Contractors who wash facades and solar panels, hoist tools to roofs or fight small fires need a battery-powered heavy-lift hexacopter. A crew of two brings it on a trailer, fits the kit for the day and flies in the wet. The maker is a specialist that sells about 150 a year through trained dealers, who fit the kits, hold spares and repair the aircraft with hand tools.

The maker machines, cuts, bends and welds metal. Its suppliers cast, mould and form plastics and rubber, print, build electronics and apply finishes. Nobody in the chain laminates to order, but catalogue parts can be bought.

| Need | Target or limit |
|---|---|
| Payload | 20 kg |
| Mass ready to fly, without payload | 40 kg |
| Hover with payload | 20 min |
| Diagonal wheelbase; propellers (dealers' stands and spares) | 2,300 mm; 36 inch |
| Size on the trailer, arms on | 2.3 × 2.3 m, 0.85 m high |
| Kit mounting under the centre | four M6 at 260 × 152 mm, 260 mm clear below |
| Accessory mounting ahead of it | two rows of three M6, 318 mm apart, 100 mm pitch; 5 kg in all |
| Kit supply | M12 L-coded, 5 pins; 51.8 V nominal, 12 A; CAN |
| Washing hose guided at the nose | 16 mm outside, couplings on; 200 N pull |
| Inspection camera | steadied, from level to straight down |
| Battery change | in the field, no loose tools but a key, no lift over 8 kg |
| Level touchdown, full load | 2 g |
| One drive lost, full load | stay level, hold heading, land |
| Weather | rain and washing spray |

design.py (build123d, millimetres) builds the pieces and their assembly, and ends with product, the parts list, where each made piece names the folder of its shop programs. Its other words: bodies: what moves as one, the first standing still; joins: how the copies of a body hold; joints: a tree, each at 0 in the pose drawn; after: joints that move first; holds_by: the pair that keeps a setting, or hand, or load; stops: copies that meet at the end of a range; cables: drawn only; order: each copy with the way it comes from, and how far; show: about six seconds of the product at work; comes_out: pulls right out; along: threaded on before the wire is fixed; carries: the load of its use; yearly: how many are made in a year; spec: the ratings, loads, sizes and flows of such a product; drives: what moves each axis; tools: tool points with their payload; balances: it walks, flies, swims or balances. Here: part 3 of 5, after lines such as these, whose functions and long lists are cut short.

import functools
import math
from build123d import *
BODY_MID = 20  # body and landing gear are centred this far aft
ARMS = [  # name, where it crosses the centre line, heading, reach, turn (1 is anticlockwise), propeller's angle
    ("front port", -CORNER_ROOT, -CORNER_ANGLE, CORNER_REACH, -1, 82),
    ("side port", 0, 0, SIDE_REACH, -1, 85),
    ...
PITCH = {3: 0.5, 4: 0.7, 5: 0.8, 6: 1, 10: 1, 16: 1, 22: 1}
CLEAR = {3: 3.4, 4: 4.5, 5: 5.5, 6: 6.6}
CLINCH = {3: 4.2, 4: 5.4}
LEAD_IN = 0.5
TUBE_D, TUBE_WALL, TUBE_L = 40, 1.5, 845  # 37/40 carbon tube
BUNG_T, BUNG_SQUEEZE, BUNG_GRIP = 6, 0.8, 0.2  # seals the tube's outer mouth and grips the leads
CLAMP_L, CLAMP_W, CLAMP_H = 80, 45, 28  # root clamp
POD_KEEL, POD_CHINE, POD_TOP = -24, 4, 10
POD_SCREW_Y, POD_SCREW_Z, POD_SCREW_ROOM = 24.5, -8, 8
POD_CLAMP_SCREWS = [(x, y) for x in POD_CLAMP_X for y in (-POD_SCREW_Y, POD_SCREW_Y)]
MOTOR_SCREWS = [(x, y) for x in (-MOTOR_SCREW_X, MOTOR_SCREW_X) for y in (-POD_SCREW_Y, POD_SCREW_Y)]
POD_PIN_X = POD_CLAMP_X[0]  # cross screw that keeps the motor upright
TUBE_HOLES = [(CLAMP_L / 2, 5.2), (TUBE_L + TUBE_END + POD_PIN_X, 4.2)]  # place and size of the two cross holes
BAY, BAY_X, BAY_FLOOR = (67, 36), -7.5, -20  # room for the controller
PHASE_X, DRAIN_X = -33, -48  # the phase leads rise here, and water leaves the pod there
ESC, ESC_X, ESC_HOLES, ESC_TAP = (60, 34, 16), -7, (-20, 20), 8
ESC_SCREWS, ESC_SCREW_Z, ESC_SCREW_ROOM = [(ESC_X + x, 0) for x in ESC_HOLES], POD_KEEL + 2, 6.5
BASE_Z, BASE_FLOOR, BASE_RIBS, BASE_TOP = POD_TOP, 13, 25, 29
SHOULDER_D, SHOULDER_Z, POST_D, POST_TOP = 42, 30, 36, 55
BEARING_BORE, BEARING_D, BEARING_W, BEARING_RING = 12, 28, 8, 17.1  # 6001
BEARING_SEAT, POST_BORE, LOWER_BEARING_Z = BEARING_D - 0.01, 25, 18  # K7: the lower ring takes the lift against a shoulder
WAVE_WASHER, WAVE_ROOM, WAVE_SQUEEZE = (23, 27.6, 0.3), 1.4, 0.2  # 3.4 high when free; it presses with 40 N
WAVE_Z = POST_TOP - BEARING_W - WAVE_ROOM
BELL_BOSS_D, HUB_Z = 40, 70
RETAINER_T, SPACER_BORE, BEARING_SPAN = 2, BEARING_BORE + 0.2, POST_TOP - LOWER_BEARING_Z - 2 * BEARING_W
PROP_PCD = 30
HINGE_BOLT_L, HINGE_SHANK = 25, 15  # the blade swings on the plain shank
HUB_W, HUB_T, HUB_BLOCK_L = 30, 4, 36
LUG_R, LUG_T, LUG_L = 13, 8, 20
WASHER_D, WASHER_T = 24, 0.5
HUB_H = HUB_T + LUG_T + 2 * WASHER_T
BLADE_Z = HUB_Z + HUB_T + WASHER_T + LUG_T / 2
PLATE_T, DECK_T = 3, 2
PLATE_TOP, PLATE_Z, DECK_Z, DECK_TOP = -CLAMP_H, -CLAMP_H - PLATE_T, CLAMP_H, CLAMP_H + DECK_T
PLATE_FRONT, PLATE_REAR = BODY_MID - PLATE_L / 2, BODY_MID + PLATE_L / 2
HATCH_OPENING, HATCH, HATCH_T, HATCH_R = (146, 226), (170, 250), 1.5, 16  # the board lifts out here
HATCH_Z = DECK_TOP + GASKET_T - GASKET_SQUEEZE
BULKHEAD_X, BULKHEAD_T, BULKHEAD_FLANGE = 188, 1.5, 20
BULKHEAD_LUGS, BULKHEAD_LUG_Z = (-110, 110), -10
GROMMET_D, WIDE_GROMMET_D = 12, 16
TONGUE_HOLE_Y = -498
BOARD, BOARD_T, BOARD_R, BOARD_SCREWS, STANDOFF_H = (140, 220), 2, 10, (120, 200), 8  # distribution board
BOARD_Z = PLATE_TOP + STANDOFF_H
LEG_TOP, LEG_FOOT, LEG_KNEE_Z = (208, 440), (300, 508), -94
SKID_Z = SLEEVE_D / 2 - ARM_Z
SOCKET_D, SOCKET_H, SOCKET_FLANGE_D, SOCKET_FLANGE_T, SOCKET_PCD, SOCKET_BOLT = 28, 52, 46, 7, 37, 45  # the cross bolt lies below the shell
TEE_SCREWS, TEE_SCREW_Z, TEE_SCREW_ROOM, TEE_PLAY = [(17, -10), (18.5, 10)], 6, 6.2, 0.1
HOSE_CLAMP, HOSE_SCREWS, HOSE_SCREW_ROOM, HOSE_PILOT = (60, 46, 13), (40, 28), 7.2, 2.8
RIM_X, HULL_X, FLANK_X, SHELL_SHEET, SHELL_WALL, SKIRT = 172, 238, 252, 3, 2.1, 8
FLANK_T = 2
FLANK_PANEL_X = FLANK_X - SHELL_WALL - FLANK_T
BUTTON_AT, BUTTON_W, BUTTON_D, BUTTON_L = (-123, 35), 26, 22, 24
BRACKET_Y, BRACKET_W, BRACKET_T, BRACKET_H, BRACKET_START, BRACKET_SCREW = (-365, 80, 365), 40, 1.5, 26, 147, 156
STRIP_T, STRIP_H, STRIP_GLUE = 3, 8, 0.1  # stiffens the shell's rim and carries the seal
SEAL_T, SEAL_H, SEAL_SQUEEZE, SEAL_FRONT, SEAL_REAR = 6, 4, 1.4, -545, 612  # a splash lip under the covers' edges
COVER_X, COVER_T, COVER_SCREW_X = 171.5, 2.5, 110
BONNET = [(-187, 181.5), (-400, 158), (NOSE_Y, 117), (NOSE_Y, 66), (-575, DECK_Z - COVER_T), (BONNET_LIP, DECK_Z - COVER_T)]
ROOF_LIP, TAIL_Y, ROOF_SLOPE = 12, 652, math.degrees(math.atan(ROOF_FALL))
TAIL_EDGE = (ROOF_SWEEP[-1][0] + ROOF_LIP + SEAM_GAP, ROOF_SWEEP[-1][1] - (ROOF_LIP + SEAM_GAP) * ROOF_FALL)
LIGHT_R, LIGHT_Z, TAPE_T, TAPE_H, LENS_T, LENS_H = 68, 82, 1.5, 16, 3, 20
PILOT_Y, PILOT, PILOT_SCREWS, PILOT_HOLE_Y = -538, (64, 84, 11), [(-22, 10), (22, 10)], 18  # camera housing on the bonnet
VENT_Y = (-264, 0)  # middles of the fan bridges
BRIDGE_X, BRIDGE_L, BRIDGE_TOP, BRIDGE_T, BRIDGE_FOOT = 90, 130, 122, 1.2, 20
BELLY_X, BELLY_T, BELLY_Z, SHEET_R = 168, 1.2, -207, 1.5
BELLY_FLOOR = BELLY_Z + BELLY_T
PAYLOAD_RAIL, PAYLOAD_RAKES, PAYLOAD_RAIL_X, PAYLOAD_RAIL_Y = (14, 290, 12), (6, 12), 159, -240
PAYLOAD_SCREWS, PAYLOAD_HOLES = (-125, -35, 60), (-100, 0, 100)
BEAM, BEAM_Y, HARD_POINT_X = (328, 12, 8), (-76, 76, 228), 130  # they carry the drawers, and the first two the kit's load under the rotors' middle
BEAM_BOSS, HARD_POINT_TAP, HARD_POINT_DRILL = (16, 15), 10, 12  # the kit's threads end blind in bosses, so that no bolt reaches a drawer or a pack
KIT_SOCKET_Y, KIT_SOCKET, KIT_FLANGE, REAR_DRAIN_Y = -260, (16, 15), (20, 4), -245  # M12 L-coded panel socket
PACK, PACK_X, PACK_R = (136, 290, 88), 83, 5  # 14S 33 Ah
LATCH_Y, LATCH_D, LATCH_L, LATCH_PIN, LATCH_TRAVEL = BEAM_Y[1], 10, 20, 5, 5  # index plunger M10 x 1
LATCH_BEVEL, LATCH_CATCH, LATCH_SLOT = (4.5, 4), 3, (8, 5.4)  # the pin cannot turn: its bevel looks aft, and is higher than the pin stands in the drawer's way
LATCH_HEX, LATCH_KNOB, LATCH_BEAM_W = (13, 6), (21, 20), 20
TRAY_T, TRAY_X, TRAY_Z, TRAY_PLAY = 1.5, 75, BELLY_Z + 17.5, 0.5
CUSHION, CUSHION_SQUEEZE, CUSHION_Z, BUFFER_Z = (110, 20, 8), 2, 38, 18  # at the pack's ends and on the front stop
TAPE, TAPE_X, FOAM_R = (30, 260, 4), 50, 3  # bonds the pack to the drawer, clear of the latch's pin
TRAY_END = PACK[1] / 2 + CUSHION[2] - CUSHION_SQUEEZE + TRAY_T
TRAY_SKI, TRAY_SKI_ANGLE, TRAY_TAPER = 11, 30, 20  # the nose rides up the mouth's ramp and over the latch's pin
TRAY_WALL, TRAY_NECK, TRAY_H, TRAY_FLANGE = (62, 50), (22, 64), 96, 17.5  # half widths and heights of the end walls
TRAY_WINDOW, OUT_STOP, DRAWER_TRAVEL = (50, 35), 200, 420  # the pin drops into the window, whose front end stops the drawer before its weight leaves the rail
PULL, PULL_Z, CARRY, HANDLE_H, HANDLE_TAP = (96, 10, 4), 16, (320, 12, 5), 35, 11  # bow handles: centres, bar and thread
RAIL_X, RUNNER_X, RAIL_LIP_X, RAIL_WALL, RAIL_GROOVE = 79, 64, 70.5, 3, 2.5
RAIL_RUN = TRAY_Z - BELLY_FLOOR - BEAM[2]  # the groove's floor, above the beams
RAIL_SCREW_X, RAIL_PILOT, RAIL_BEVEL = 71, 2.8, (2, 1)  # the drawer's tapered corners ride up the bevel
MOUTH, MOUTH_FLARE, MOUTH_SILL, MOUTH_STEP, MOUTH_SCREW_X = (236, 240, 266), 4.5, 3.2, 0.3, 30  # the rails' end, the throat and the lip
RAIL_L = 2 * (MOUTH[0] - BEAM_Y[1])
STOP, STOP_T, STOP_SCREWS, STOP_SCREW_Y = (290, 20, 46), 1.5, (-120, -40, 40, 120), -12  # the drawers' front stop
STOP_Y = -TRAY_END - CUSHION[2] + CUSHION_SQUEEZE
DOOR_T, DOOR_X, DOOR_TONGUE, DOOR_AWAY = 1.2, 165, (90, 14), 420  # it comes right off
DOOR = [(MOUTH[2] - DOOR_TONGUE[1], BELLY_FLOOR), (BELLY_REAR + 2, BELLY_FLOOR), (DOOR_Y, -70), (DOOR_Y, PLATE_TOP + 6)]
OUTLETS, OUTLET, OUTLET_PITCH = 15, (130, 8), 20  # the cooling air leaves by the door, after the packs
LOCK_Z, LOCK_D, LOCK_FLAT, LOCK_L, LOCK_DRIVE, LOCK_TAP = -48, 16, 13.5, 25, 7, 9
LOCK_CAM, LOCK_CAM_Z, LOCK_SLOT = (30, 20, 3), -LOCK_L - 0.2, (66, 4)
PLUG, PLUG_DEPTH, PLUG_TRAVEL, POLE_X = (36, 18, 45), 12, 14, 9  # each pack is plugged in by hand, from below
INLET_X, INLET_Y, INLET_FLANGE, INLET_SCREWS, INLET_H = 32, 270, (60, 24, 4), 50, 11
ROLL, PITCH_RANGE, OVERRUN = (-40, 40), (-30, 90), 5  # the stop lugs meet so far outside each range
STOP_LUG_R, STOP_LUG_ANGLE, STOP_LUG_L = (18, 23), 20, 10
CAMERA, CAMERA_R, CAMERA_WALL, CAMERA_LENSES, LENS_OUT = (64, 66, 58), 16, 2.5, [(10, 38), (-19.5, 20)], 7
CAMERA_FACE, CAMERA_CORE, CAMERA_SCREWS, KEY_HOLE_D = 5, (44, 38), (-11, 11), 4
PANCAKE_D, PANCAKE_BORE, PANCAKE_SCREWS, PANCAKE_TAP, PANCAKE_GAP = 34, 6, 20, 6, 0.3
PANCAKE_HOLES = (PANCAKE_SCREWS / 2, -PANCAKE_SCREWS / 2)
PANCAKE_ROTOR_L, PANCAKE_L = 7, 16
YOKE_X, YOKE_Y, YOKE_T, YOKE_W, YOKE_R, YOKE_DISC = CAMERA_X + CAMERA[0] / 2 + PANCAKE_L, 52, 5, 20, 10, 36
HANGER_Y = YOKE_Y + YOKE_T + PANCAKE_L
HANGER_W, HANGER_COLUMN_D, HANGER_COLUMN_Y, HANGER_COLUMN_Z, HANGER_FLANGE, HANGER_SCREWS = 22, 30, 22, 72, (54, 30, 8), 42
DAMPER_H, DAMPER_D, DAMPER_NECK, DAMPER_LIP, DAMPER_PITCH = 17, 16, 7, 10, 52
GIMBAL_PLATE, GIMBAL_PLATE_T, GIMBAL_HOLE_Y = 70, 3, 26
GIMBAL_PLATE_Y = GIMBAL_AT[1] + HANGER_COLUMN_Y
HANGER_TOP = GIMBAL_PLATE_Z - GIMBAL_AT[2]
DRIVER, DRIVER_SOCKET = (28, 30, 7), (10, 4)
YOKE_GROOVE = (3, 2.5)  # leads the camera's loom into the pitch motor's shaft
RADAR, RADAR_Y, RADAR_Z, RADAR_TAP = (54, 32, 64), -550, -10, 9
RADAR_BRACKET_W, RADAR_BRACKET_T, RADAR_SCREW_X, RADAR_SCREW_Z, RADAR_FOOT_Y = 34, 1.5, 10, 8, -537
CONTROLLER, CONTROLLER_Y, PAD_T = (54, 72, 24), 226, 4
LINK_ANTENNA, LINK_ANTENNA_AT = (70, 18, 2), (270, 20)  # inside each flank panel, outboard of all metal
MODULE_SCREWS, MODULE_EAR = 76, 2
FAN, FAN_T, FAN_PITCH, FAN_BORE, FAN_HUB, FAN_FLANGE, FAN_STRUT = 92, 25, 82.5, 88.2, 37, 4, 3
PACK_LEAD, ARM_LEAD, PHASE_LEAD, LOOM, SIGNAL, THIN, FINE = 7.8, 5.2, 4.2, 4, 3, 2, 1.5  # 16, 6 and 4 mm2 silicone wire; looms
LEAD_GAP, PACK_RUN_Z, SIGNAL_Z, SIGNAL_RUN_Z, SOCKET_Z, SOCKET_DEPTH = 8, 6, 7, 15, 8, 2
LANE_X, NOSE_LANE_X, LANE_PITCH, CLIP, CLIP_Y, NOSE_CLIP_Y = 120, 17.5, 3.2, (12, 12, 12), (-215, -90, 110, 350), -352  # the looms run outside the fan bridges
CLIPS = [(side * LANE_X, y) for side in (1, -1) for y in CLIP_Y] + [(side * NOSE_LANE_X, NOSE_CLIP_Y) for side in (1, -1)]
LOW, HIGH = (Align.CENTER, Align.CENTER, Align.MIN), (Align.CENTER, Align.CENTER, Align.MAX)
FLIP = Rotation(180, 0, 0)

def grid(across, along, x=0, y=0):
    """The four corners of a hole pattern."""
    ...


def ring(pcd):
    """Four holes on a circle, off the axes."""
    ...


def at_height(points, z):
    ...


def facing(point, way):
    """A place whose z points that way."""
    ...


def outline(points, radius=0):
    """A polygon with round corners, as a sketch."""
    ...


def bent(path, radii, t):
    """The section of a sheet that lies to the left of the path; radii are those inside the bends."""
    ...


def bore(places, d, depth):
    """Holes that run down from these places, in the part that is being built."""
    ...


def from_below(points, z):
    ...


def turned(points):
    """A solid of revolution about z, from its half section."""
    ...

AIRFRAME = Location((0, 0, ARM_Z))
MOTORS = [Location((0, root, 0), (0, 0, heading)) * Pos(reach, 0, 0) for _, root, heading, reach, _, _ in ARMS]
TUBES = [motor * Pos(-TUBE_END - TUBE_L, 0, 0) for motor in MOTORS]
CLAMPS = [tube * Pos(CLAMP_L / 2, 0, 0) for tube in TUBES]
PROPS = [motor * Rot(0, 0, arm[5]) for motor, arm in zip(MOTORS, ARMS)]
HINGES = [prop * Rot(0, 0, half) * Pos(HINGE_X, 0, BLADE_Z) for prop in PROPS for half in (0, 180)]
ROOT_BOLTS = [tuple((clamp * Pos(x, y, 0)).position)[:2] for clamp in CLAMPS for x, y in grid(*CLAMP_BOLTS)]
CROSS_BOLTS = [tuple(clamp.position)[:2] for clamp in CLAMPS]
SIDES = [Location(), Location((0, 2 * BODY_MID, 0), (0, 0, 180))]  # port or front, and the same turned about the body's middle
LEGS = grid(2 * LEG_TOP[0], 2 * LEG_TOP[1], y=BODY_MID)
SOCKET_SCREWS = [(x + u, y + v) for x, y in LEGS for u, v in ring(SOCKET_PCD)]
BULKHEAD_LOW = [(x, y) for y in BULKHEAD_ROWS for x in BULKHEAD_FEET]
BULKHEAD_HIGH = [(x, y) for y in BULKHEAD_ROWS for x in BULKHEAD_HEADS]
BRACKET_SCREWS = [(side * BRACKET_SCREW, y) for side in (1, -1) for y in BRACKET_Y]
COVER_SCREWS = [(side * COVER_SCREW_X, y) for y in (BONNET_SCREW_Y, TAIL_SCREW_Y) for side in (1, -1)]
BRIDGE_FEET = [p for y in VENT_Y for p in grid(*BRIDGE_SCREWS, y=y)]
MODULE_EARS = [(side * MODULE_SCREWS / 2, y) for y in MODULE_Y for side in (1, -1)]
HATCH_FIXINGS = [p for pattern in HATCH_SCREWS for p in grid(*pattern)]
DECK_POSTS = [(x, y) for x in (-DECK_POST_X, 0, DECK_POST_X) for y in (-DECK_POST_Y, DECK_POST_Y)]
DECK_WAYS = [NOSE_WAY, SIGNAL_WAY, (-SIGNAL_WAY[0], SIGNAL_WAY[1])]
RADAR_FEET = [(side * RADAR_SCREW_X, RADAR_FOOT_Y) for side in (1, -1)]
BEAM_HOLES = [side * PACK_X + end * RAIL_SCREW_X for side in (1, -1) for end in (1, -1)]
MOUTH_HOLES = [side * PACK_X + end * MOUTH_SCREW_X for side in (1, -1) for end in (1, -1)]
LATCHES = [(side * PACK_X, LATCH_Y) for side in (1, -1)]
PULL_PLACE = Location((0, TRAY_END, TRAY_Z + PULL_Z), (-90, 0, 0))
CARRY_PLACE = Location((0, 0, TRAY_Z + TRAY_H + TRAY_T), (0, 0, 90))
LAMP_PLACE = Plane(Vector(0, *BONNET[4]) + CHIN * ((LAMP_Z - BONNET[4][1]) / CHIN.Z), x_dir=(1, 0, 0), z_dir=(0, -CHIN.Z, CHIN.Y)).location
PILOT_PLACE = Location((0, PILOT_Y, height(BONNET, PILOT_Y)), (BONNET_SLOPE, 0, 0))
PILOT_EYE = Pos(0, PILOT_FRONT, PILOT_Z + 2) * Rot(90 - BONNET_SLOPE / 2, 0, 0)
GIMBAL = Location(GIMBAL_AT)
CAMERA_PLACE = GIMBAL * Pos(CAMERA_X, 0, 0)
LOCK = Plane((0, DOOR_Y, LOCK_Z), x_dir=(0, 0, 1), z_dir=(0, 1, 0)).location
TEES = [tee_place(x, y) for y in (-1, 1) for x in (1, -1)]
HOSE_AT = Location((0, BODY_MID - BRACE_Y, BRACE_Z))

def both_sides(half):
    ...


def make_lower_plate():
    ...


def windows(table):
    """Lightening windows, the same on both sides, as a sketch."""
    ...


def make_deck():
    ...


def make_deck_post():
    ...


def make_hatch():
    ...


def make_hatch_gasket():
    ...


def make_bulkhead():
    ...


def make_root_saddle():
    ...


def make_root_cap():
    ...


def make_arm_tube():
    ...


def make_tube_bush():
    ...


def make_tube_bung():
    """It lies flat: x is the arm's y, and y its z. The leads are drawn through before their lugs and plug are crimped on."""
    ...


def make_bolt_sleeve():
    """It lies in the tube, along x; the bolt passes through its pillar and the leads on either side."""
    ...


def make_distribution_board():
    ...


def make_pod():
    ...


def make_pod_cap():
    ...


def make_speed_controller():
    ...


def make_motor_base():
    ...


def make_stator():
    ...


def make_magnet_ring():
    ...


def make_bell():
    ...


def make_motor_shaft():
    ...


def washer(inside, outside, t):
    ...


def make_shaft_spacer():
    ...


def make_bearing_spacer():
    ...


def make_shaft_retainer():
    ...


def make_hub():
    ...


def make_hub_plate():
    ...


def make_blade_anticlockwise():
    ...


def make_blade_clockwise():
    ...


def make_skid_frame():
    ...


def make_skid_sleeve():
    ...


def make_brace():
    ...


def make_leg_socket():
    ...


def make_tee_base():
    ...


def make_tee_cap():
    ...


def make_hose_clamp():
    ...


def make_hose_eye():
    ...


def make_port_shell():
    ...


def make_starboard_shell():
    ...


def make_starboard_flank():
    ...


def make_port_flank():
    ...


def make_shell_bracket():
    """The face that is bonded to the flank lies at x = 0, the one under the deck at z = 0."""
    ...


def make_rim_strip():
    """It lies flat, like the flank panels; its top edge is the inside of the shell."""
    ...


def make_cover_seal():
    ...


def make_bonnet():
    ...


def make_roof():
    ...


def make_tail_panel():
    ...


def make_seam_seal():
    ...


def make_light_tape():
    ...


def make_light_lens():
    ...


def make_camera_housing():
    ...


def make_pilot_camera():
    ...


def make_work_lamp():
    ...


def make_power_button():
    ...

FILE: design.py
def beam(width, hard_points=(), holes=(), d=RAIL_PILOT + 1):
    """A bar across the floor, with the rails' screw holes, the kit's threads and these further holes."""
    (length, _, tall), core = BEAM, 6 - PITCH[6]
    with BuildPart(mode=Mode.PRIVATE) as bar:
        Box(length, width, tall, align=LOW)
        for x in hard_points:
            with Locations((x, 0, 0)):
                Box(BEAM_BOSS[0], width, BEAM_BOSS[1], align=LOW)
            bore(from_below([(x, 0)], 0), 6, HARD_POINT_TAP)  # for the tank's or hoist's brackets, which stand it clear of the latches
            bore(from_below([(x, 0)], 0), core, HARD_POINT_DRILL)
            with Locations((x, 0, HARD_POINT_DRILL)):
                Cone(core / 2, 0, 0.3 * core, align=LOW, mode=Mode.SUBTRACT)  # the drill's point
        bore([(x, 0, tall) for x in BEAM_HOLES], RAIL_PILOT + 1, tall)
        for x in holes:
            bore([(x, 0, tall)], d, tall)
    return bar.part


def make_floor_beam():
    return beam(BEAM[1], (HARD_POINT_X, -HARD_POINT_X))


def make_latch_beam():
    return beam(LATCH_BEAM_W, (HARD_POINT_X, -HARD_POINT_X), [x for x, _ in LATCHES], LATCH_D)


def make_rear_beam():
    return beam(BEAM[1], holes=MOUTH_HOLES)


def make_kit_socket():
    """Its flange lies on z = 0, and the plug comes from +z."""
    (d, tail), (flange, t) = KIT_SOCKET, KIT_FLANGE
    with BuildPart() as socket:
        add(turned([(0, -tail), (d / 2, -tail), (d / 2, 0), (flange / 2, 0), (flange / 2, t - 1), (flange / 2 - 1, t), (6, t), (6, -5), (4.2, -5), (4.2, t - 1), (0, t - 1)]))
        bore(at_height(ring(5), t - 1), 1.5, 6)
    return socket.part


def make_payload_rail():
    width, length, tall = PAYLOAD_RAIL
    with BuildPart() as rail:
        extrude(Plane.YZ * outline([(-length / 2, 0), (PAYLOAD_RAKES[0] - length / 2, -tall), (length / 2 - PAYLOAD_RAKES[1], -tall), (length / 2, 0)]), width / 2, both=True)
        bore([(0, y, 0) for y in PAYLOAD_SCREWS], 4, tall)
        bore([(0, y, 0) for y in PAYLOAD_HOLES], 6, tall)  # for the washing, hoisting or fire kit
    return rail.part


def across(y, half, low, high):
    """A rectangle across a bay, at this y, as a sketch."""
    return Plane.XZ.offset(-y) * outline([(-half, low), (half, low), (half, high), (-half, high)])


def rail_section():
    """Across a port rail, from its screws: the groove looks to -x."""
    runner, lip, root, back = (x - RAIL_SCREW_X for x in (RUNNER_X, RAIL_LIP_X, TRAY_X + TRAY_PLAY, RAIL_X))
    high, (wide, deep) = RAIL_RUN + RAIL_GROOVE, RAIL_BEVEL
    return [(runner, 0), (back, 0), (back, high + RAIL_WALL), (lip, high + RAIL_WALL), (lip, high), (root, high), (root, RAIL_RUN), (runner + wide, RAIL_RUN), (runner, RAIL_RUN - deep)]


def make_drawer_rail():
    with BuildPart() as rail:
        extrude(Plane.XZ * outline(rail_section()), RAIL_L / 2, both=True)
        bore(from_below([(0, y - BEAM_Y[1]) for y in BEAM_Y], 0), RAIL_PILOT, RAIL_RUN)
    return rail.part


def make_drawer_mouth():
    """A funnel that rises from the belly's floor, z = 0, to a throat a little narrower than the rails' grooves. Its tongue lies on the rear beam, between the rails."""
    (rails, throat, lip), flare, step, root, run = MOUTH, MOUTH_FLARE, MOUTH_STEP, TRAY_X + TRAY_PLAY, BEAM[2] + RAIL_RUN
    start, high = rails + step, run + RAIL_GROOVE
    top, side = high + RAIL_WALL, RAIL_X + flare - 1.5
    with BuildPart() as mouth:
        loft([across(start, RAIL_X, 0, top), across(lip, side, 0, top + flare)], ruled=True)
        extrude(across(start, RUNNER_X - step, BEAM[2], run - TRAY_PLAY), start - BEAM_Y[2] + BEAM[1] / 2, dir=(0, -1, 0))
        loft([across(start, root + step, run - TRAY_PLAY, high + step), across(throat, root, run, high - step), across(lip, root + flare, MOUTH_SILL, high + flare)], ruled=True, mode=Mode.SUBTRACT)
        loft([across(start, RAIL_LIP_X, run + 1, 2 * top), across(lip, RAIL_LIP_X + flare, run + 1, 2 * top)], ruled=True, mode=Mode.SUBTRACT)
        extrude(across(DOOR[0][0] - 1, DOOR_TONGUE[0] / 2 + 1, 0, DOOR_T + 0.4), DOOR_TONGUE[1] + 1, dir=(0, 1, 0), mode=Mode.SUBTRACT)
        bore([(end * MOUTH_SCREW_X, BEAM_Y[2], run) for end in (1, -1)], RAIL_PILOT, run)
    return mouth.part


def make_drawer_stop():
    """Its face is y = 0, and its foot lies on z = 0."""
    length, foot, tall = STOP
    with BuildPart() as stop:
        extrude(Plane.YZ * bent([(-foot, 0), (0, 0), (0, tall)], [SHEET_R], STOP_T), length / 2, both=True)
        bore([(x, STOP_SCREW_Y, STOP_T) for x in STOP_SCREWS], CLINCH[3], STOP_T)
    return stop.part


def make_drawer():
    """A tray for one pack, with an end wall under each foot of the carrying handle."""
    end, top, rise = TRAY_END, TRAY_Z + TRAY_H, TRAY_SKI * math.tan(math.radians(TRAY_SKI_ANGLE))
    path = [(-end - TRAY_FLANGE, top), (-end, top), (-end, TRAY_Z + rise), (TRAY_SKI - end, TRAY_Z), (end, TRAY_Z), (end, top), (end + TRAY_FLANGE, top)]
    (wall, shoulder), (neck, neck_z), nose, tail = TRAY_WALL, TRAY_NECK, TRAY_SKI + 3 - end, end - 5
    plan = [(wall, -2 * end), (wall, nose), (TRAY_X, nose + TRAY_TAPER), (TRAY_X, tail - TRAY_TAPER), (wall, tail), (wall, 2 * end)]
    front = [(TRAY_X, TRAY_Z), (TRAY_X, TRAY_Z + shoulder), (wall, TRAY_Z + shoulder), (neck, TRAY_Z + neck_z), (neck, top + TRAY_T)]
    window = LATCH_Y - OUT_STOP - LATCH_PIN / 2 + TRAY_WINDOW[1] / 2
    with BuildPart() as drawer:
        extrude(Plane.YZ * bent(path, [SHEET_R] * 5, TRAY_T), TRAY_X, both=True)
        extrude(outline(both_sides(plan)), -TRAY_Z, both=True, mode=Mode.INTERSECT)
        extrude(Plane.XZ * outline(both_sides(front)), 2 * end, both=True, mode=Mode.INTERSECT)
        extrude(Plane.XY.offset(TRAY_Z) * windows([(0, window, *TRAY_WINDOW)]), TRAY_T, mode=Mode.SUBTRACT)
        with BuildSketch(Plane.XY.offset(TRAY_Z)), Locations((0, LATCH_Y)):
            SlotOverall(*LATCH_SLOT)
        extrude(amount=TRAY_T, mode=Mode.SUBTRACT)
        for place, (centres, _, m) in ((PULL_PLACE, PULL), (CARRY_PLACE, CARRY)):
            bore([place * Pos(side * centres / 2, 0, 0) for side in (1, -1)], CLEAR[m], TRAY_T)
    return drawer.part


def bow_handle(centres, d, m):
    half = centres / 2
    with BuildPart(mode=Mode.PRIVATE) as handle:
        with BuildLine(Plane.XZ):
            FilletPolyline((-half, 0), (-half, HANDLE_H), (half, HANDLE_H), (half, 0), radius=1.5 * d)
        with BuildSketch(Pos(-half, 0, 0)):
            Circle(d / 2)
        sweep()
        bore(from_below([(-half, 0), (half, 0)], 0), m, HANDLE_TAP)
    return handle.part


def foam_block(width, length, t):
    with BuildPart(mode=Mode.PRIVATE) as block:
        with BuildSketch():
            RectangleRounded(width, length, FOAM_R)
        extrude(amount=t)
    return block.part


def make_cushion():
    return foam_block(*CUSHION)


def make_pack_tape():
    return foam_block(*TAPE)


def make_battery_pack():
    with BuildPart() as pack:
        Box(*PACK, align=LOW)
        fillet(pack.edges(), PACK_R)
    return pack.part


def make_pack_inlet():
    """Its flange lies under z = 0; its back stands through the plate."""
    width, length, t = INLET_FLANGE
    with BuildPart() as inlet:
        with BuildSketch():
            RectangleRounded(width, length, 4)
        extrude(amount=-t)
        with BuildSketch():
            RectangleRounded(PLUG[0] + 6, length, 4)
        extrude(amount=-t - PLUG_DEPTH)
        with BuildSketch():
            RectangleRounded(*PLUG[:2], 3)
        extrude(amount=INLET_H)
        with BuildSketch(Plane.XY.offset(-t)):
            RectangleRounded(PLUG[0] + 0.2, PLUG[1] + 0.2, 3)
        extrude(amount=-PLUG_DEPTH, mode=Mode.SUBTRACT)
        bore([(end * INLET_SCREWS / 2, 0, 0) for end in (1, -1)], CLEAR[3], t)
    return inlet.part


def make_pack_plug():
    """Its face is z = 0."""
    with BuildPart() as plug:
        with BuildSketch():
            RectangleRounded(*PLUG[:2], 3)
        extrude(amount=-PLUG[2])
        chamfer(plug.edges().group_by(Axis.Z)[-1], 1)
    return plug.part


def make_latch_body():
    """Its hexagon lies on z = 0, and the pin points to -z."""
    flats, tall = LATCH_HEX
    with BuildPart() as body:
        Cylinder(LATCH_D / 2, LATCH_L, align=HIGH)
        chamfer(body.edges().group_by(Axis.Z)[0], LEAD_IN)
        with BuildSketch():
            RegularPolygon(flats / 2, 6, major_radius=False)
        extrude(amount=tall)
        bore([(0, 0, tall)], LATCH_PIN + 0.06, tall + LATCH_L)
    return body.part


def make_latch_pin():
    pin, tip, low, (knob, tall) = LATCH_PIN / 2, -LATCH_L - LATCH_TRAVEL, LATCH_HEX[1] + 0.3, LATCH_KNOB
    with BuildPart() as plunger:
        add(turned([(0, tip), (pin, tip), (pin, low), (LATCH_HEX[0] / 2, low), (LATCH_HEX[0] / 2, low + tall / 3), (knob / 2, low + 2 * tall / 3),
                    (knob / 2, low + tall), (0, low + tall)]))
        fillet(plunger.edges().group_by(Axis.Z)[-1], 4)
        extrude(Plane.YZ * outline([(-pin, tip), (LATCH_BEVEL[0] - pin, tip), (-pin, tip + LATCH_BEVEL[1])]), pin, both=True, mode=Mode.SUBTRACT)
    return plunger.part

def make_door():
    """Its tongues slide under the bays' ramps, and its top lies on the lower plate's rear edge."""
    (start, _), foot, knee = DOOR[0], Vector(0, *DOOR[1]), Vector(0, *DOOR[2])
    with BuildPart() as door:
        extrude(Plane.YZ * bent(DOOR, [SHEET_R] * 2, DOOR_T), DOOR_X, both=True)
        with BuildSketch(Plane.XY.offset(BELLY_FLOOR)):
            with Locations((0, start)):
                Rectangle(2 * DOOR_X, 2 * DOOR_TONGUE[1] + 2)
            with Locations((0, MOUTH[2] + 1)), GridLocations(2 * PACK_X, 0, 2, 1):
                RectangleRounded(DOOR_TONGUE[0], 2 * DOOR_TONGUE[1] + 2, 6, mode=Mode.SUBTRACT)
        extrude(amount=DOOR_T, mode=Mode.SUBTRACT)
        with BuildSketch(Plane((foot + knee) / 2, x_dir=(1, 0, 0), z_dir=Vector(1, 0, 0).cross(knee - foot))):
            with GridLocations(OUTLET_PITCH, 0, OUTLETS, 1):
                SlotOverall(*OUTLET, rotation=90)
        extrude(amount=DOOR_T, mode=Mode.SUBTRACT)
        with BuildSketch(LOCK):
            Circle(LOCK_D / 2 + 0.1)
            Rectangle(2 * LOCK_D, LOCK_FLAT + 0.2, mode=Mode.INTERSECT)
        extrude(amount=-DOOR_T, mode=Mode.SUBTRACT)
    return door.part


def make_lock_barrel():
    with BuildPart() as barrel:
        Cylinder(LOCK_D / 2, LOCK_L, align=HIGH)
        Box(LOCK_D, LOCK_FLAT, 2 * LOCK_L, mode=Mode.INTERSECT)
        Cylinder(19 / 2, 2, align=LOW)
        chamfer(barrel.edges().group_by(Axis.Z)[-1], 0.8)
        Cylinder(11.1 / 2, 3 * LOCK_L, mode=Mode.SUBTRACT)
    return barrel.part


def make_lock_plug():
    with BuildPart() as plug:
        with Locations((0, 0, 2)):
            Cylinder(11 / 2, 2 - LOCK_CAM_Z, align=HIGH)
            Box(2.3, 6.8, LOCK_L / 2, align=HIGH, mode=Mode.SUBTRACT)  # keyway
        with Locations((0, 0, LOCK_CAM_Z)):
            Box(LOCK_DRIVE, LOCK_DRIVE, LOCK_CAM[2] - 0.2, align=HIGH)
        bore(from_below([(0, 0)], LOCK_CAM_Z - LOCK_CAM[2]), 5, LOCK_TAP)
    return plug.part


def make_lock_cam():
    length, width, t = LOCK_CAM
    with BuildPart() as cam:
        with BuildSketch():
            with Locations((-width / 2, 0)):
                RectangleRounded(length + width / 2, width, 4, align=(Align.MIN, Align.CENTER))
            Rectangle(LOCK_DRIVE + 0.2, LOCK_DRIVE + 0.2, mode=Mode.SUBTRACT)
        extrude(amount=t)
    return cam.part


# ================================================================ Gimbal and radar
def make_gimbal_plate():
    with BuildPart() as plate:
        with BuildSketch():
            RectangleRounded(GIMBAL_PLATE, GIMBAL_PLATE, 9)
        extrude(amount=GIMBAL_PLATE_T)
        for points, d in ((grid(DAMPER_PITCH, DAMPER_PITCH), DAMPER_NECK), ([(-HANGER_SCREWS / 2, 0), (HANGER_SCREWS / 2, 0)], CLEAR[3]), ([(0, GIMBAL_HOLE_Y)], GROMMET_D)):
            bore(at_height(points, GIMBAL_PLATE_T), d, GIMBAL_PLATE_T)
    return plate.part


def make_damper():
    """It stands on the gimbal plate; its lips button into both plates."""
    neck, lip, ball, top = DAMPER_NECK / 2, DAMPER_LIP / 2, DAMPER_D / 2, DAMPER_H + PLATE_T
    return turned([(2, -GIMBAL_PLATE_T - 2), (neck, -GIMBAL_PLATE_T - 2), (lip, -GIMBAL_PLATE_T), (neck, -GIMBAL_PLATE_T), (neck, 0), (lip, 0), (lip, 2), (ball, 6), (ball, DAMPER_H - 6),
                   (lip, DAMPER_H - 2), (lip, DAMPER_H), (neck, DAMPER_H), (neck, top), (lip, top), (neck, top + 2), (2, top + 2)])


def stop_lugs(face, angles, root):
    """Lugs that stand beside a gimbal motor, on its mounting face, at these angles from that plane's x; their roots reach so deep into the piece."""
    inner, outer = STOP_LUG_R
    with BuildPart(mode=Mode.PRIVATE) as lugs:
        for angle in angles:
            with BuildSketch(Plane(face.location * Rot(90, 0, 0) * Rot(0, angle - STOP_LUG_ANGLE / 2, 0))):
                add(outline([(inner - 3, -root), (outer, -root), (outer, STOP_LUG_L), (inner, STOP_LUG_L), (inner, 0), (inner - 3, 0)]))
            revolve(axis=Axis(face.origin, face.z_dir), revolution_arc=STOP_LUG_ANGLE)
    return lugs.part


def stop_angles(limits):
    """Where two lugs stand that stop a third just outside this range."""
    return limits[0] - OVERRUN - STOP_LUG_ANGLE, limits[1] + OVERRUN + STOP_LUG_ANGLE


def make_gimbal_hanger():
    middle = HANGER_Y + YOKE_T
    path = [(HANGER_COLUMN_Y + YOKE_T, HANGER_COLUMN_Z + 12), (HANGER_COLUMN_Y + YOKE_T, HANGER_COLUMN_Z), (middle, YOKE_DISC / 2 + 8), (middle, 0)][::-1]
    with BuildPart() as hanger:
        extrude(Plane.YZ * bent(path, [6, 6], YOKE_T), HANGER_W / 2, both=True)
        with Locations(facing((0, HANGER_Y, 0), (0, 1, 0))):
            Cylinder(YOKE_DISC / 2, YOKE_T, align=LOW)
        add(stop_lugs(Plane((0, HANGER_Y, 0), (0, 0, -1), (0, -1, 0)), [-angle for angle in stop_angles(ROLL)], YOKE_T))
        with Locations((0, HANGER_COLUMN_Y, HANGER_TOP)):
            Cylinder(HANGER_COLUMN_D / 2 - 1, HANGER_TOP - HANGER_COLUMN_Z + 6, align=HIGH)
        with BuildSketch(Plane.XY.offset(HANGER_TOP)):
            with Locations((0, HANGER_COLUMN_Y)):
                SlotOverall(*HANGER_FLANGE[:2])
        extrude(amount=-HANGER_FLANGE[2])
        bore([(0, HANGER_COLUMN_Y, HANGER_TOP)], HANGER_COLUMN_D - 8, HANGER_TOP - HANGER_COLUMN_Z)
        bore([(side * HANGER_SCREWS / 2, HANGER_COLUMN_Y, HANGER_TOP) for side in (1, -1)], 2.3, HANGER_FLANGE[2])
        bore([facing((x, middle, 0), (0, 1, 0)) for x in PANCAKE_HOLES], CLEAR[3], YOKE_T)
        bore([facing((0, middle, 0), (0, 1, 0))], PANCAKE_BORE, YOKE_T)
    return hanger.part


def make_gimbal_yoke():
    with BuildPart() as yoke:
        extrude(bent([(0, YOKE_Y), (YOKE_X, YOKE_Y), (YOKE_X, 0)], [YOKE_R], YOKE_T), YOKE_W / 2, both=True)
        for place in (facing((0, YOKE_Y, 0), (0, 1, 0)), facing((YOKE_X, 0, 0), (1, 0, 0))):
            with Locations(place):
                Cylinder(YOKE_DISC / 2, YOKE_T, align=LOW)
        add(stop_lugs(Plane((0, YOKE_Y + YOKE_T, 0), (0, 0, -1), (0, 1, 0)), [0], YOKE_T))
        add(stop_lugs(Plane((YOKE_X, 0, 0), (0, -1, 0), (-1, 0, 0)), [-angle for angle in stop_angles(PITCH_RANGE)], YOKE_T))
        bore([facing((0, YOKE_Y, z), (0, -1, 0)) for z in PANCAKE_HOLES] + [facing((YOKE_X + YOKE_T, 0, z), (1, 0, 0)) for z in PANCAKE_HOLES], CLEAR[3], YOKE_T)
        bore([facing((0, YOKE_Y, 0), (0, -1, 0))], PANCAKE_BORE, YOKE_T)
        with BuildSketch(Plane.YZ.offset(YOKE_X)):
            Circle(PANCAKE_BORE / 2)
            Rectangle(YOKE_Y - YOKE_R - 2, YOKE_GROOVE[0], align=(Align.MIN, Align.CENTER))
        extrude(amount=YOKE_GROOVE[1], mode=Mode.SUBTRACT)
    return yoke.part


def pancake_half(length, axle):
    """Half a gimbal motor: its mounting face is z = 0, and it reaches down from there."""
    with BuildPart(mode=Mode.PRIVATE) as half:
        Cylinder(PANCAKE_D / 2, length, align=HIGH)
        chamfer(half.edges().filter_by(GeomType.CIRCLE), LEAD_IN)
        if axle:
            Cylinder(10 / 2, length + PANCAKE_GAP + 5, align=HIGH)
        else:
            bore([Pos(0, 0, -length) * FLIP], 10.1, 5)
        bore([(0, 0, 0)], PANCAKE_BORE, 2 * length)
        bore([(x, 0, 0) for x in PANCAKE_HOLES], 3, PANCAKE_TAP)
    return half.part


def make_gimbal_stator():
    return pancake_half(PANCAKE_L - PANCAKE_ROTOR_L - PANCAKE_GAP, True)


def make_gimbal_rotor():
    return pancake_half(PANCAKE_ROTOR_L, False)


def make_camera_case():
    width, length, tall = CAMERA
    front = Plane.XZ.offset(length / 2 - CAMERA_FACE)
    with BuildPart() as case:
        with BuildSketch(front):
            RectangleRounded(width, tall, CAMERA_R)
        extrude(amount=CAMERA_FACE - length)
        fillet(case.edges().group_by(Axis.Y)[-1], 8)
        offset(amount=-CAMERA_WALL, openings=case.faces().sort_by(Axis.Y)[0])
        add(stop_lugs(Plane((width / 2, 0, 0), (0, -1, 0), (1, 0, 0)), [0], CAMERA_WALL))
        bore([facing((width / 2, y, 0), (1, 0, 0)) for y in PANCAKE_HOLES] + [facing((x, length / 2, 0), (0, 1, 0)) for x in CAMERA_SCREWS], CLEAR[3], CAMERA_WALL)
        bore([facing((width / 2, 0, 0), (1, 0, 0))], PANCAKE_BORE, CAMERA_WALL)
        bore([facing((-width / 2, y, 0), (-1, 0, 0)) for y in PANCAKE_HOLES], KEY_HOLE_D, CAMERA_WALL)  # the key reaches the motor's screws here
    return case.part


def make_camera():
    width, length, tall = CAMERA
    with BuildPart() as camera:
        with BuildSketch(Plane.XZ.offset(length / 2)):
            RectangleRounded(width, tall, CAMERA_R)
        extrude(amount=-CAMERA_FACE)
        chamfer(camera.edges().group_by(Axis.Y)[0], 1)
        with BuildSketch(Plane.XZ.offset(length / 2)):
            RectangleRounded(*CAMERA_CORE, 6)
        extrude(amount=CAMERA_WALL - length)
        for x, d in CAMERA_LENSES:
            with Locations(facing((x, -length / 2, 0), (0, -1, 0))):
                Cylinder(d / 2, LENS_OUT, align=LOW)
            bore([facing((x, -length / 2 - LENS_OUT, 0), (0, -1, 0))], d - 5, 2)
        bore([facing((x, length / 2 - CAMERA_WALL, 0), (0, 1, 0)) for x in CAMERA_SCREWS], 3, PANCAKE_TAP + 1)
    return camera.part


def make_gimbal_driver():
    with BuildPart() as driver:
        Box(*DRIVER, align=LOW)
        fillet(driver.edges().filter_by(Axis.Z), 2)
        with Locations(Location((0, DRIVER[1] / 2, DRIVER[2] / 2), (-90, 0, 0)), (0, TONGUE_HOLE_Y - GIMBAL_PLATE_Y, DRIVER[2])):
            Box(*DRIVER_SOCKET, SOCKET_DEPTH, align=HIGH, mode=Mode.SUBTRACT)
    return driver.part


def make_radar():
    """Its back is y = 0."""
    width, depth, tall = RADAR
    with BuildPart() as radar:
        with BuildSketch(Plane.XZ):
            RectangleRounded(width, tall, 4)
        extrude(amount=depth)
        chamfer(radar.edges().group_by(Axis.Y)[0], 2)
        with Locations(*[(side * width / 2, -y, 0) for side in (1, -1) for y in (7, 16)]):
            Box(3, 3, tall, mode=Mode.SUBTRACT)
        bore([facing((side * RADAR_SCREW_X, 0, RADAR_SCREW_Z - RADAR_Z), (0, 1, 0)) for side in (1, -1)], 3, RADAR_TAP)
    return radar.part


def make_radar_bracket():
    """The radar lies on y = 0, the foot on z = 0."""
    with BuildPart() as bracket:
        extrude(Plane.YZ * bent([(0, RADAR_SCREW_Z - PLATE_TOP + 8), (0, 0), (RADAR_FOOT_Y - RADAR_Y + 7, 0)], [SHEET_R], RADAR_BRACKET_T), RADAR_BRACKET_W / 2, both=True)
        bore([facing((side * RADAR_SCREW_X, 0, RADAR_SCREW_Z - PLATE_TOP), (0, -1, 0)) for side in (1, -1)], CLEAR[3], RADAR_BRACKET_T)
        bore([facing((0, 0, RADAR_Z - PLATE_TOP), (0, -1, 0))], GROMMET_D, RADAR_BRACKET_T)
        bore([(x, y - RADAR_Y, RADAR_BRACKET_T) for x, y in RADAR_FEET], CLEAR[3], RADAR_BRACKET_T)
    return bracket.part


# ================================================================ Avionics
def module(size, ears=True, fins=0):
    """A boxed unit with a keyed socket in each end."""
    width, length, tall = size
    with BuildPart(mode=Mode.PRIVATE) as box:
        with BuildSketch():
            RectangleRounded(width, length, 4)
        extrude(amount=tall)
        chamfer(box.edges().group_by(Axis.Z)[-1], 1.5)
        with Locations((0, 0, SOCKET_Z)), GridLocations(0, length, 1, 2):
            Box(width - 14, 2 * SOCKET_DEPTH, 7, mode=Mode.SUBTRACT)
        if fins:
            with Locations((0, 0, tall)), GridLocations(width / (fins + 1), 0, fins, 1):
                Box(3, length, 3, align=HIGH, mode=Mode.SUBTRACT)
        if ears:
            with BuildSketch():
                SlotCenterToCenter(MODULE_SCREWS, 12)
                with GridLocations(MODULE_SCREWS, 0, 2, 1):
                    Circle(CLEAR[3] / 2, mode=Mode.SUBTRACT)
            extrude(amount=MODULE_EAR)
    return box.part


def make_controller_pad():
    with BuildPart() as pad:
        with BuildSketch():
            RectangleRounded(*CONTROLLER[:2], 4)
        extrude(amount=PAD_T)
    return pad.part


def make_cable_clip():
    width, length, tall = CLIP
    with BuildPart() as clip:
        Box(*CLIP, align=LOW)
        fillet(clip.edges().filter_by(Axis.Y).group_by(Axis.Z)[-1], 2)
        with BuildSketch(Plane.XZ):
            with Locations((0, SOCKET_Z)):
                SlotOverall(3 * LANE_PITCH + 0.4, SIGNAL + 0.4)
        extrude(amount=length, both=True, mode=Mode.SUBTRACT)
    return clip.part


def make_fan_frame():
    with BuildPart() as frame:
        with BuildSketch(Plane.XY, Plane.XY.offset(FAN_T - FAN_FLANGE)):
            RectangleRounded(FAN, FAN, 4)
        extrude(amount=FAN_FLANGE)
        Cylinder(FAN / 2 - 0.2, FAN_T, align=LOW)
        Cylinder(FAN_BORE / 2, FAN_T, align=LOW, mode=Mode.SUBTRACT)
        Cylinder(FAN_HUB / 2, FAN_STRUT, align=LOW)
        for angle in (0, 90):
            Box(FAN_BORE + 1, 4, FAN_STRUT, rotation=(0, 0, angle), align=LOW)
        bore(at_height(grid(FAN_PITCH, FAN_PITCH), FAN_T), 4.3, FAN_T)
    return frame.part


def make_fan_rotor():
    low, high, tip = FAN_STRUT + 0.4, FAN_T - 0.5, FAN_BORE / 2 - 1.2
    with BuildPart() as blade:
        for r, lean in ((FAN_HUB / 2 - 0.6, 48), (tip + 2, 28)):
            half = 0.47 * (high - low - 0.8) / math.sin(math.radians(lean))
            with BuildSketch(Plane((r, 0, (low + high) / 2), (0, math.cos(math.radians(lean)), math.sin(math.radians(lean))), (1, 0, 0))):
                with BuildLine():
                    ThreePointArc((-half, 0), (0, half * 0.14 + 1.1), (half, 0))
                    ThreePointArc((half, 0), (0, half * 0.14), (-half, 0))
                make_face()
        loft()
        with Locations((0, 0, low)):
            Cylinder(tip, high - low, align=LOW, mode=Mode.INTERSECT)
    with BuildPart() as rotor:
        with Locations((0, 0, low)):
            Cylinder(FAN_HUB / 2, high - low, align=LOW)
        fillet(rotor.edges().group_by(Axis.Z)[-1], 1.5)
        with PolarLocations(0, 7):
            add(blade.part)
    return rotor.part


# ================================================================ Standard parts
CAP_HEAD = {3: (5.5, 2.5), 4: (7, 3), 5: (8.5, 4)}  # ISO 4762: head, key
BUTTON_HEAD = {3: (5.7, 1.65, 2), 4: (7.6, 2.2, 2.5), 5: (9.5, 2.75, 3), 6: (10.5, 3.3, 4)}  # ISO 7380: head, height, key
LOCK_NUT = {5: (8, 4.7, 6.2), 6: (10, 5.2, 7)}  # ISO 7040: flats, hexagon's height, height
CLINCH_BODY = {3: (6.3, 1.5), 4: (7.9, 2)}


def screw(d, length, head, key):
    with BuildPart(mode=Mode.PRIVATE) as part:
        add(turned([(0, -length), (0.38 * d, -length), (d / 2, 0.12 * d - length), (d / 2, 0), *head, (0, head[-1][1])]))
        with BuildSketch(Plane.XY.offset(head[-1][1])):
            RegularPolygon(key / 2, 6, major_radius=False)
        extrude(amount=-0.55 * head[-1][1], mode=Mode.SUBTRACT)
    return part.part


@functools.cache
def cap_screw(d, length):
    across, key = CAP_HEAD[d]
    return screw(d, length, [(across / 2, 0), (across / 2, 0.9 * d), (across / 2 - 0.08 * d, d)], key)


@functools.cache
def button_screw(d, length):
    across, tall, key = BUTTON_HEAD[d]
    return screw(d, length, [(across / 2, 0), (across / 2, 0.15 * tall), (0.45 * across, 0.4 * tall), (0.35 * across, 0.75 * tall), (0.62 * key, tall)], key)


@functools.cache
def tapping_screw(d, length):
    with BuildPart(mode=Mode.PRIVATE) as part:
        add(turned([(0, -length), (0.1 * d, -length), (d / 2, 0.8 * d - length), (d / 2, 0), (0.95 * d, 0), (0.95 * d, 0.48 * d), (0.63 * d, 0.83 * d), (0, 0.83 * d)]))
        for angle in (0, 90):
            with Locations((0, 0, 0.83 * d)):
                Box(d, 0.2 * d, 0.45 * d, rotation=(0, 0, angle), align=HIGH, mode=Mode.SUBTRACT)
    return part.part


def nut(d, flats, tall, collar=0):
    with BuildPart(mode=Mode.PRIVATE) as part:
        with BuildSketch():
            RegularPolygon(flats / 2, 6, major_radius=False)
        extrude(amount=tall)
        if collar:
            Cylinder(0.46 * flats, collar, align=LOW)
        Cylinder(d / 2, max(tall, collar), align=LOW, mode=Mode.SUBTRACT)
    return part.part


@functools.cache
def clinch_nut(d):
    across, tall = CLINCH_BODY[d]
    return turned([(d / 2, -0.9), (CLINCH[d] / 2, -0.9), (CLINCH[d] / 2, 0), (across / 2, 0), (across / 2, tall), (d / 2, tall)])


def grommet(hole, inside, outside, panel):
    """A push-in grommet: its flange lies on z = 0, and its barb catches under the panel."""
    bore_r, neck, flange = inside / 2, hole / 2, outside / 2
    return turned([(bore_r, 2), (bore_r, -panel - 3), (neck - 0.5, -panel - 3), (neck + 0.8, -panel), (neck, -panel), (neck, 0), (flange, 0), (flange - 1, 2)])


def make_standoff():
    with BuildPart() as standoff:
        with BuildSketch():
            RegularPolygon(5.5 / 2, 6, major_radius=False)
        extrude(amount=STANDOFF_H)
        Cylinder(3 / 2, 6, align=HIGH)
        bore([(0, 0, STANDOFF_H)], 3, 6)
    return standoff.part


def make_wave_washer():
    """Three waves; the upper crests press into the bearing's outer ring."""
    inside, outside, t = WAVE_WASHER
    wave, turns = (WAVE_ROOM + WAVE_SQUEEZE - t) / 2, [math.radians(angle) for angle in range(0, 360, 10)]
    rims = [Edge.make_spline([(d / 2 * math.cos(a), d / 2 * math.sin(a), wave + wave * math.cos(3 * a)) for a in turns], periodic=True) for d in (inside, outside)]
    with BuildPart() as spring:
        extrude(Face.make_surface_from_curves(*rims), amount=t, dir=(0, 0, 1))
    return spring.part


def make_bearing_inner():
    return washer(BEARING_BORE, BEARING_RING, BEARING_W)


def make_bearing_outer():
    inside, ledge, outside = BEARING_RING / 2 + 0.1, BEARING_D / 2 - 2.5, BEARING_D / 2
    return turned([(inside, 0.3), (ledge, 0.3), (ledge, 0), (outside, 0), (outside, BEARING_W), (ledge, BEARING_W), (ledge, BEARING_W - 0.3), (inside, BEARING_W - 0.3)])


# ================================================================ Assembly
def placed(piece, places):
    """Copies of a piece at these places of the airframe."""
    return [AIRFRAME * (place if isinstance(place, Location) else Location(place)) * piece for place in places]


def on_each(frames, places):
    """The same places in each of these frames."""
    return [frame * (place if isinstance(place, Location) else Location(place)) for frame in frames for place in places]


AFT, FORWARD, TO_PORT = Rot(-90, 0, 0), Rot(90, 0, 0), Rot(0, 90, 0)  # where a piece's z points
UPRIGHT = Plane.YZ.location
HALF_TURN = Rot(0, 0, 180)
LEG_BOLTS = [Pos(x, y, PLATE_Z - SOCKET_BOLT) * (FORWARD if y > 0 else AFT) for x, y in LEGS]
BRACKETS = [Pos(FLANK_PANEL_X, y, DECK_Z) for y in BRACKET_Y] + [Pos(-FLANK_PANEL_X, y, DECK_Z) * HALF_TURN for y in BRACKET_Y]
BUTTON = Pos(FLANK_PANEL_X + FLANK_T, *BUTTON_AT) * TO_PORT
BEARINGS = on_each(MOTORS, [(0, 0, LOWER_BEARING_Z), (0, 0, POST_TOP - BEARING_W)])
VENTS = [Pos(0, y, BRIDGE_TOP) for y in VENT_Y]
CUSHIONS = [Pos(0, TRAY_T - TRAY_END, TRAY_Z + CUSHION_Z) * AFT, Pos(0, TRAY_END - TRAY_T, TRAY_Z + CUSHION_Z) * FORWARD, Pos(0, STOP_Y, TRAY_Z + BUFFER_Z) * AFT]
KIT_PLACE = Pos(0, KIT_SOCKET_Y, BELLY_Z) * FLIP
LINK_ANTENNAS = [Pos(x, *LINK_ANTENNA_AT) * UPRIGHT for x in (FLANK_PANEL_X - LINK_ANTENNA[2], -FLANK_PANEL_X)]
GIMBAL_STATORS = [GIMBAL * Pos(0, HANGER_Y, 0) * AFT, GIMBAL * Pos(YOKE_X, 0, 0) * TO_PORT]  # roll, then pitch
GIMBAL_ROTORS = [stator * Pos(0, 0, -PANCAKE_L) * FLIP * Rot(0, 0, 90) for stator in GIMBAL_STATORS]
CASE_SCREWS = on_each(GIMBAL_ROTORS[1:], [(x, 0, CAMERA_WALL) for x in PANCAKE_HOLES]) + [CAMERA_PLACE * Pos(x, CAMERA[1] / 2, 0) * AFT for x in CAMERA_SCREWS]
TURNS = [arm[4] for arm in ARMS for _ in range(2)]  # of each blade

if __name__ == "__main__":
    assembly = Compound(children=[
        AIRFRAME * Pos(0, 0, PLATE_Z) * make_lower_plate(),  # Lower plate-1
        AIRFRAME * Pos(0, 0, DECK_Z) * make_deck(),  # Deck-1
        *placed(make_bulkhead(), on_each(SIDES, [(0, PLATE_FRONT, 0)])),  # Bulkhead
        *placed(clinch_nut(4), at_height(BULKHEAD_LOW, PLATE_TOP + BULKHEAD_T)),  # Bulkhead foot nut
        *placed(clinch_nut(4), from_below(BULKHEAD_HIGH, DECK_Z - BULKHEAD_T)),  # Bulkhead head nut
        *placed(clinch_nut(4), [Pos(x, PLATE_FRONT + BULKHEAD_T, BULKHEAD_LUG_Z) * AFT for x in BULKHEAD_LUGS]),  # Flap nut
        *placed(button_screw(4, 8), from_below(BULKHEAD_LOW, PLATE_Z)),  # Bulkhead screw
        *placed(button_screw(4, 8), at_height(BULKHEAD_HIGH + BRACKET_SCREWS, DECK_TOP)),  # Deck screw
        *placed(clinch_nut(4), from_below(BRIDGE_FEET, DECK_Z)),  # Bridge nut
        *placed(clinch_nut(4), at_height(COVER_SCREWS, DECK_TOP)),  # Cover nut
        *placed(clinch_nut(3), from_below(MODULE_EARS, DECK_Z)),  # Module nut
        AIRFRAME * Pos(0, TONGUE_HOLE_Y, PLATE_TOP) * grommet(GROMMET_D, 8, 16, PLATE_T),  # Plate grommet-1
        *placed(grommet(WIDE_GROMMET_D, 12, 21, DECK_T), at_height(DECK_WAYS, DECK_TOP)),  # Deck grommet
        *placed(make_deck_post(), at_height(DECK_POSTS, PLATE_TOP)),  # Deck post
        *placed(button_screw(4, 10), from_below(DECK_POSTS, PLATE_Z) + at_height(DECK_POSTS, DECK_TOP)),  # Post screw
        AIRFRAME * Pos(0, 0, DECK_TOP) * make_hatch_gasket(),  # Hatch gasket-1
        AIRFRAME * Pos(0, 0, HATCH_Z) * make_hatch(),  # Hatch-1
        *placed(clinch_nut(3), from_below(HATCH_FIXINGS, DECK_Z)),  # Hatch nut
        *placed(button_screw(3, 8), at_height(HATCH_FIXINGS, HATCH_Z + HATCH_T)),  # Hatch screw
        *placed(make_cable_clip(), at_height(CLIPS, DECK_TOP)),  # Cable clip
        *placed(make_standoff(), at_height(grid(*BOARD_SCREWS), PLATE_TOP)),  # Standoff
        AIRFRAME * Pos(0, 0, BOARD_Z) * make_distribution_board(),  # Distribution board-1
        *placed(button_screw(3, 6), at_height(grid(*BOARD_SCREWS), BOARD_Z + BOARD_T)),  # Board screw

        *placed(make_root_saddle(), CLAMPS),  # Root saddle
        *placed(button_screw(5, 12), from_below(ROOT_BOLTS, PLATE_Z)),  # Saddle screw
        *placed(make_arm_tube(), TUBES),  # Arm tube
        *placed(make_tube_bush(), on_each(TUBES, [TO_PORT])),  # Tube bush
        *placed(make_tube_bung(), on_each(TUBES, [Pos(TUBE_L - BUNG_T, 0, 0) * UPRIGHT])),  # Tube bung
        *placed(make_bolt_sleeve(), on_each(TUBES, [(x, 0, 0) for x, _ in TUBE_HOLES])),  # Bolt sleeve
        *placed(make_root_cap(), on_each(CLAMPS, [FLIP])),  # Root cap
        *placed(cap_screw(5, 55), at_height(CROSS_BOLTS, CLAMP_H)),  # Cross bolt
        *placed(cap_screw(5, 40), at_height(ROOT_BOLTS, DECK_TOP)),  # Root bolt

        *placed(make_pod(), MOTORS),  # Pod
        *placed(make_pod_cap(), MOTORS),  # Pod cap
        *placed(cap_screw(4, 16), on_each(MOTORS, from_below(POD_CLAMP_SCREWS, POD_SCREW_Z))),  # Pod screw
        *placed(cap_screw(4, 50), on_each(MOTORS, from_below([(POD_PIN_X, 0)], POD_KEEL))),  # Pod cross screw
        *placed(make_speed_controller(), on_each(MOTORS, [(ESC_X, 0, BAY_FLOOR)])),  # Speed controller
        *placed(button_screw(3, 8), on_each(MOTORS, from_below(ESC_SCREWS, ESC_SCREW_Z))),  # Controller screw
        *placed(make_motor_base(), MOTORS),  # Motor base
        *placed(cap_screw(4, 25), on_each(MOTORS, from_below(MOTOR_SCREWS, POD_SCREW_Z))),  # Motor screw
        *placed(grommet(WIDE_GROMMET_D, 12, 21, BASE_FLOOR - BASE_Z), on_each(MOTORS, [(PHASE_X, 0, BASE_FLOOR)])),  # Motor grommet
        *placed(make_stator(), on_each(MOTORS, [(0, 0, SHOULDER_Z)])),  # Stator
        *placed(make_bearing_outer(), BEARINGS),  # Bearing outer ring
        *placed(make_bearing_inner(), BEARINGS),  # Bearing inner ring
        *placed(make_wave_washer(), on_each(MOTORS, [(0, 0, WAVE_Z)])),  # Wave washer
        *placed(make_bell(), PROPS),  # Bell
        *placed(make_magnet_ring(), on_each(PROPS, [(0, 0, SHOULDER_Z)])),  # Magnet ring
        *placed(make_motor_shaft(), PROPS),  # Motor shaft
        *placed(make_shaft_spacer(), on_each(PROPS, [(0, 0, POST_TOP)])),  # Shaft spacer
        *placed(make_bearing_spacer(), on_each(PROPS, [(0, 0, LOWER_BEARING_Z + BEARING_W)])),  # Bearing spacer
        *placed(make_shaft_retainer(), on_each(PROPS, [(0, 0, LOWER_BEARING_Z - RETAINER_T)])),  # Shaft retainer
        *placed(button_screw(5, 12), on_each(PROPS, from_below([(0, 0)], LOWER_BEARING_Z - RETAINER_T))),  # Retainer screw

        *placed(make_hub(), on_each(PROPS, [(0, 0, HUB_Z)])),  # Hub
        *placed(make_hub_plate(), on_each(PROPS, [(0, 0, HUB_Z + HUB_H)])),  # Hub plate
        *placed(button_screw(4, 25), on_each(PROPS, at_height(ring(PROP_PCD), HUB_Z + HUB_H + HUB_T))),  # Propeller screw
        *placed(make_blade_anticlockwise(), [hinge for hinge, turn in zip(HINGES, TURNS) if turn > 0]),  # Anticlockwise blade
        *placed(make_blade_clockwise(), [hinge for hinge, turn in zip(HINGES, TURNS) if turn < 0]),  # Clockwise blade
        *placed(washer(6.4, WASHER_D, WASHER_T), on_each(HINGES, [(0, 0, -LUG_T / 2 - WASHER_T), (0, 0, LUG_T / 2)])),  # Blade washer
        *placed(button_screw(6, HINGE_BOLT_L), on_each(HINGES, [(0, 0, HUB_H / 2 + HUB_T / 2)])),  # Blade bolt
        *placed(nut(6, *LOCK_NUT[6]), on_each(HINGES, from_below([(0, 0)], HUB_Z - BLADE_Z))),  # Blade nut

        *placed(make_leg_socket(), at_height(LEGS, PLATE_Z)),  # Leg socket
        *placed(button_screw(4, 10), at_height(SOCKET_SCREWS, PLATE_TOP)),  # Socket screw
        *placed(make_skid_frame(), on_each(SIDES, [(0, BODY_MID, 0)])),  # Skid frame
        *placed(make_skid_sleeve(), on_each(SIDES, [Location((LEG_FOOT[0], BODY_MID, SKID_Z), (0, 0, 90))])),  # Skid sleeve
        *placed(cap_screw(5, 35), on_each(LEG_BOLTS, [(0, 0, SOCKET_D / 2)])),  # Leg bolt
        *placed(nut(5, *LOCK_NUT[5]), on_each(LEG_BOLTS, from_below([(0, 0)], -SOCKET_D / 2))),  # Leg nut
        *placed(make_brace(), on_each(SIDES, [HOSE_AT])),  # Brace
        *placed(make_tee_base(), TEES),  # Tee base
        *placed(make_tee_cap(), TEES),  # Tee cap
        *placed(cap_screw(3, 16), on_each(TEES, at_height(TEE_SCREWS, TEE_SCREW_Z))),  # Tee screw
        AIRFRAME * HOSE_AT * make_hose_clamp(),  # Hose clamp-1
        AIRFRAME * HOSE_AT * make_hose_eye(),  # Hose eye-1
        *placed(tapping_screw(3.5, 16), on_each([HOSE_AT], at_height(grid(*HOSE_SCREWS), HOSE_CLAMP[2] / 2))),  # Hose clamp screw

        AIRFRAME * make_port_shell(),  # Port shell-1
        AIRFRAME * make_starboard_shell(),  # Starboard shell-1
        AIRFRAME * Pos(FLANK_PANEL_X, 0, 0) * UPRIGHT * make_port_flank(),  # Port flank-1
        AIRFRAME * Pos(-FLANK_PANEL_X - FLANK_T, 0, 0) * UPRIGHT * make_starboard_flank(),  # Starboard flank-1
        *placed(make_shell_bracket(), BRACKETS),  # Shell bracket
        *placed(clinch_nut(4), from_below(BRACKET_SCREWS, DECK_Z - BRACKET_T)),  # Bracket nut
        *placed(make_rim_strip(), [Pos(x, 0, 0) * UPRIGHT for x in (RIM_X, -RIM_X - STRIP_T)]),  # Rim strip

        *placed(make_cover_seal(), [Pos(x, 0, 0) * UPRIGHT for x in (RIM_X - SEAL_T, -RIM_X)]),  # Cover seal
        AIRFRAME * BUTTON * make_power_button(),  # Power button-1
        AIRFRAME * BUTTON * Pos(0, 0, -FLANK_T) * FLIP * nut(BUTTON_D, 25, 3),  # Button nut-1
        AIRFRAME * make_bonnet(),  # Bonnet-1
        AIRFRAME * make_roof(),  # Roof-1
        AIRFRAME * make_tail_panel(),  # Tail panel-1
        AIRFRAME * Pos(0, *BONNET[0]) * make_seam_seal(),  # Bonnet seal-1
        AIRFRAME * Pos(0, *TAIL_EDGE) * Rot(-ROOF_SLOPE, 0, 0) * HALF_TURN * make_seam_seal(),  # Tail seal-1
        *placed(button_screw(4, 8), from_below(COVER_SCREWS, DECK_Z - COVER_T)),  # Cover screw
        AIRFRAME * Pos(0, 0, LIGHT_Z) * make_light_tape(),  # Light tape-1
        AIRFRAME * Pos(0, 0, LIGHT_Z) * make_light_lens(),  # Light lens-1
        AIRFRAME * LAMP_PLACE * make_work_lamp(),  # Work lamp-1
        AIRFRAME * PILOT_PLACE * make_camera_housing(),  # Camera housing-1
        AIRFRAME * PILOT_PLACE * PILOT_EYE * make_pilot_camera(),  # Pilot camera-1
        *placed(tapping_screw(2.9, 9.5), on_each([PILOT_PLACE], from_below(PILOT_SCREWS, -COVER_T))),  # Housing screw
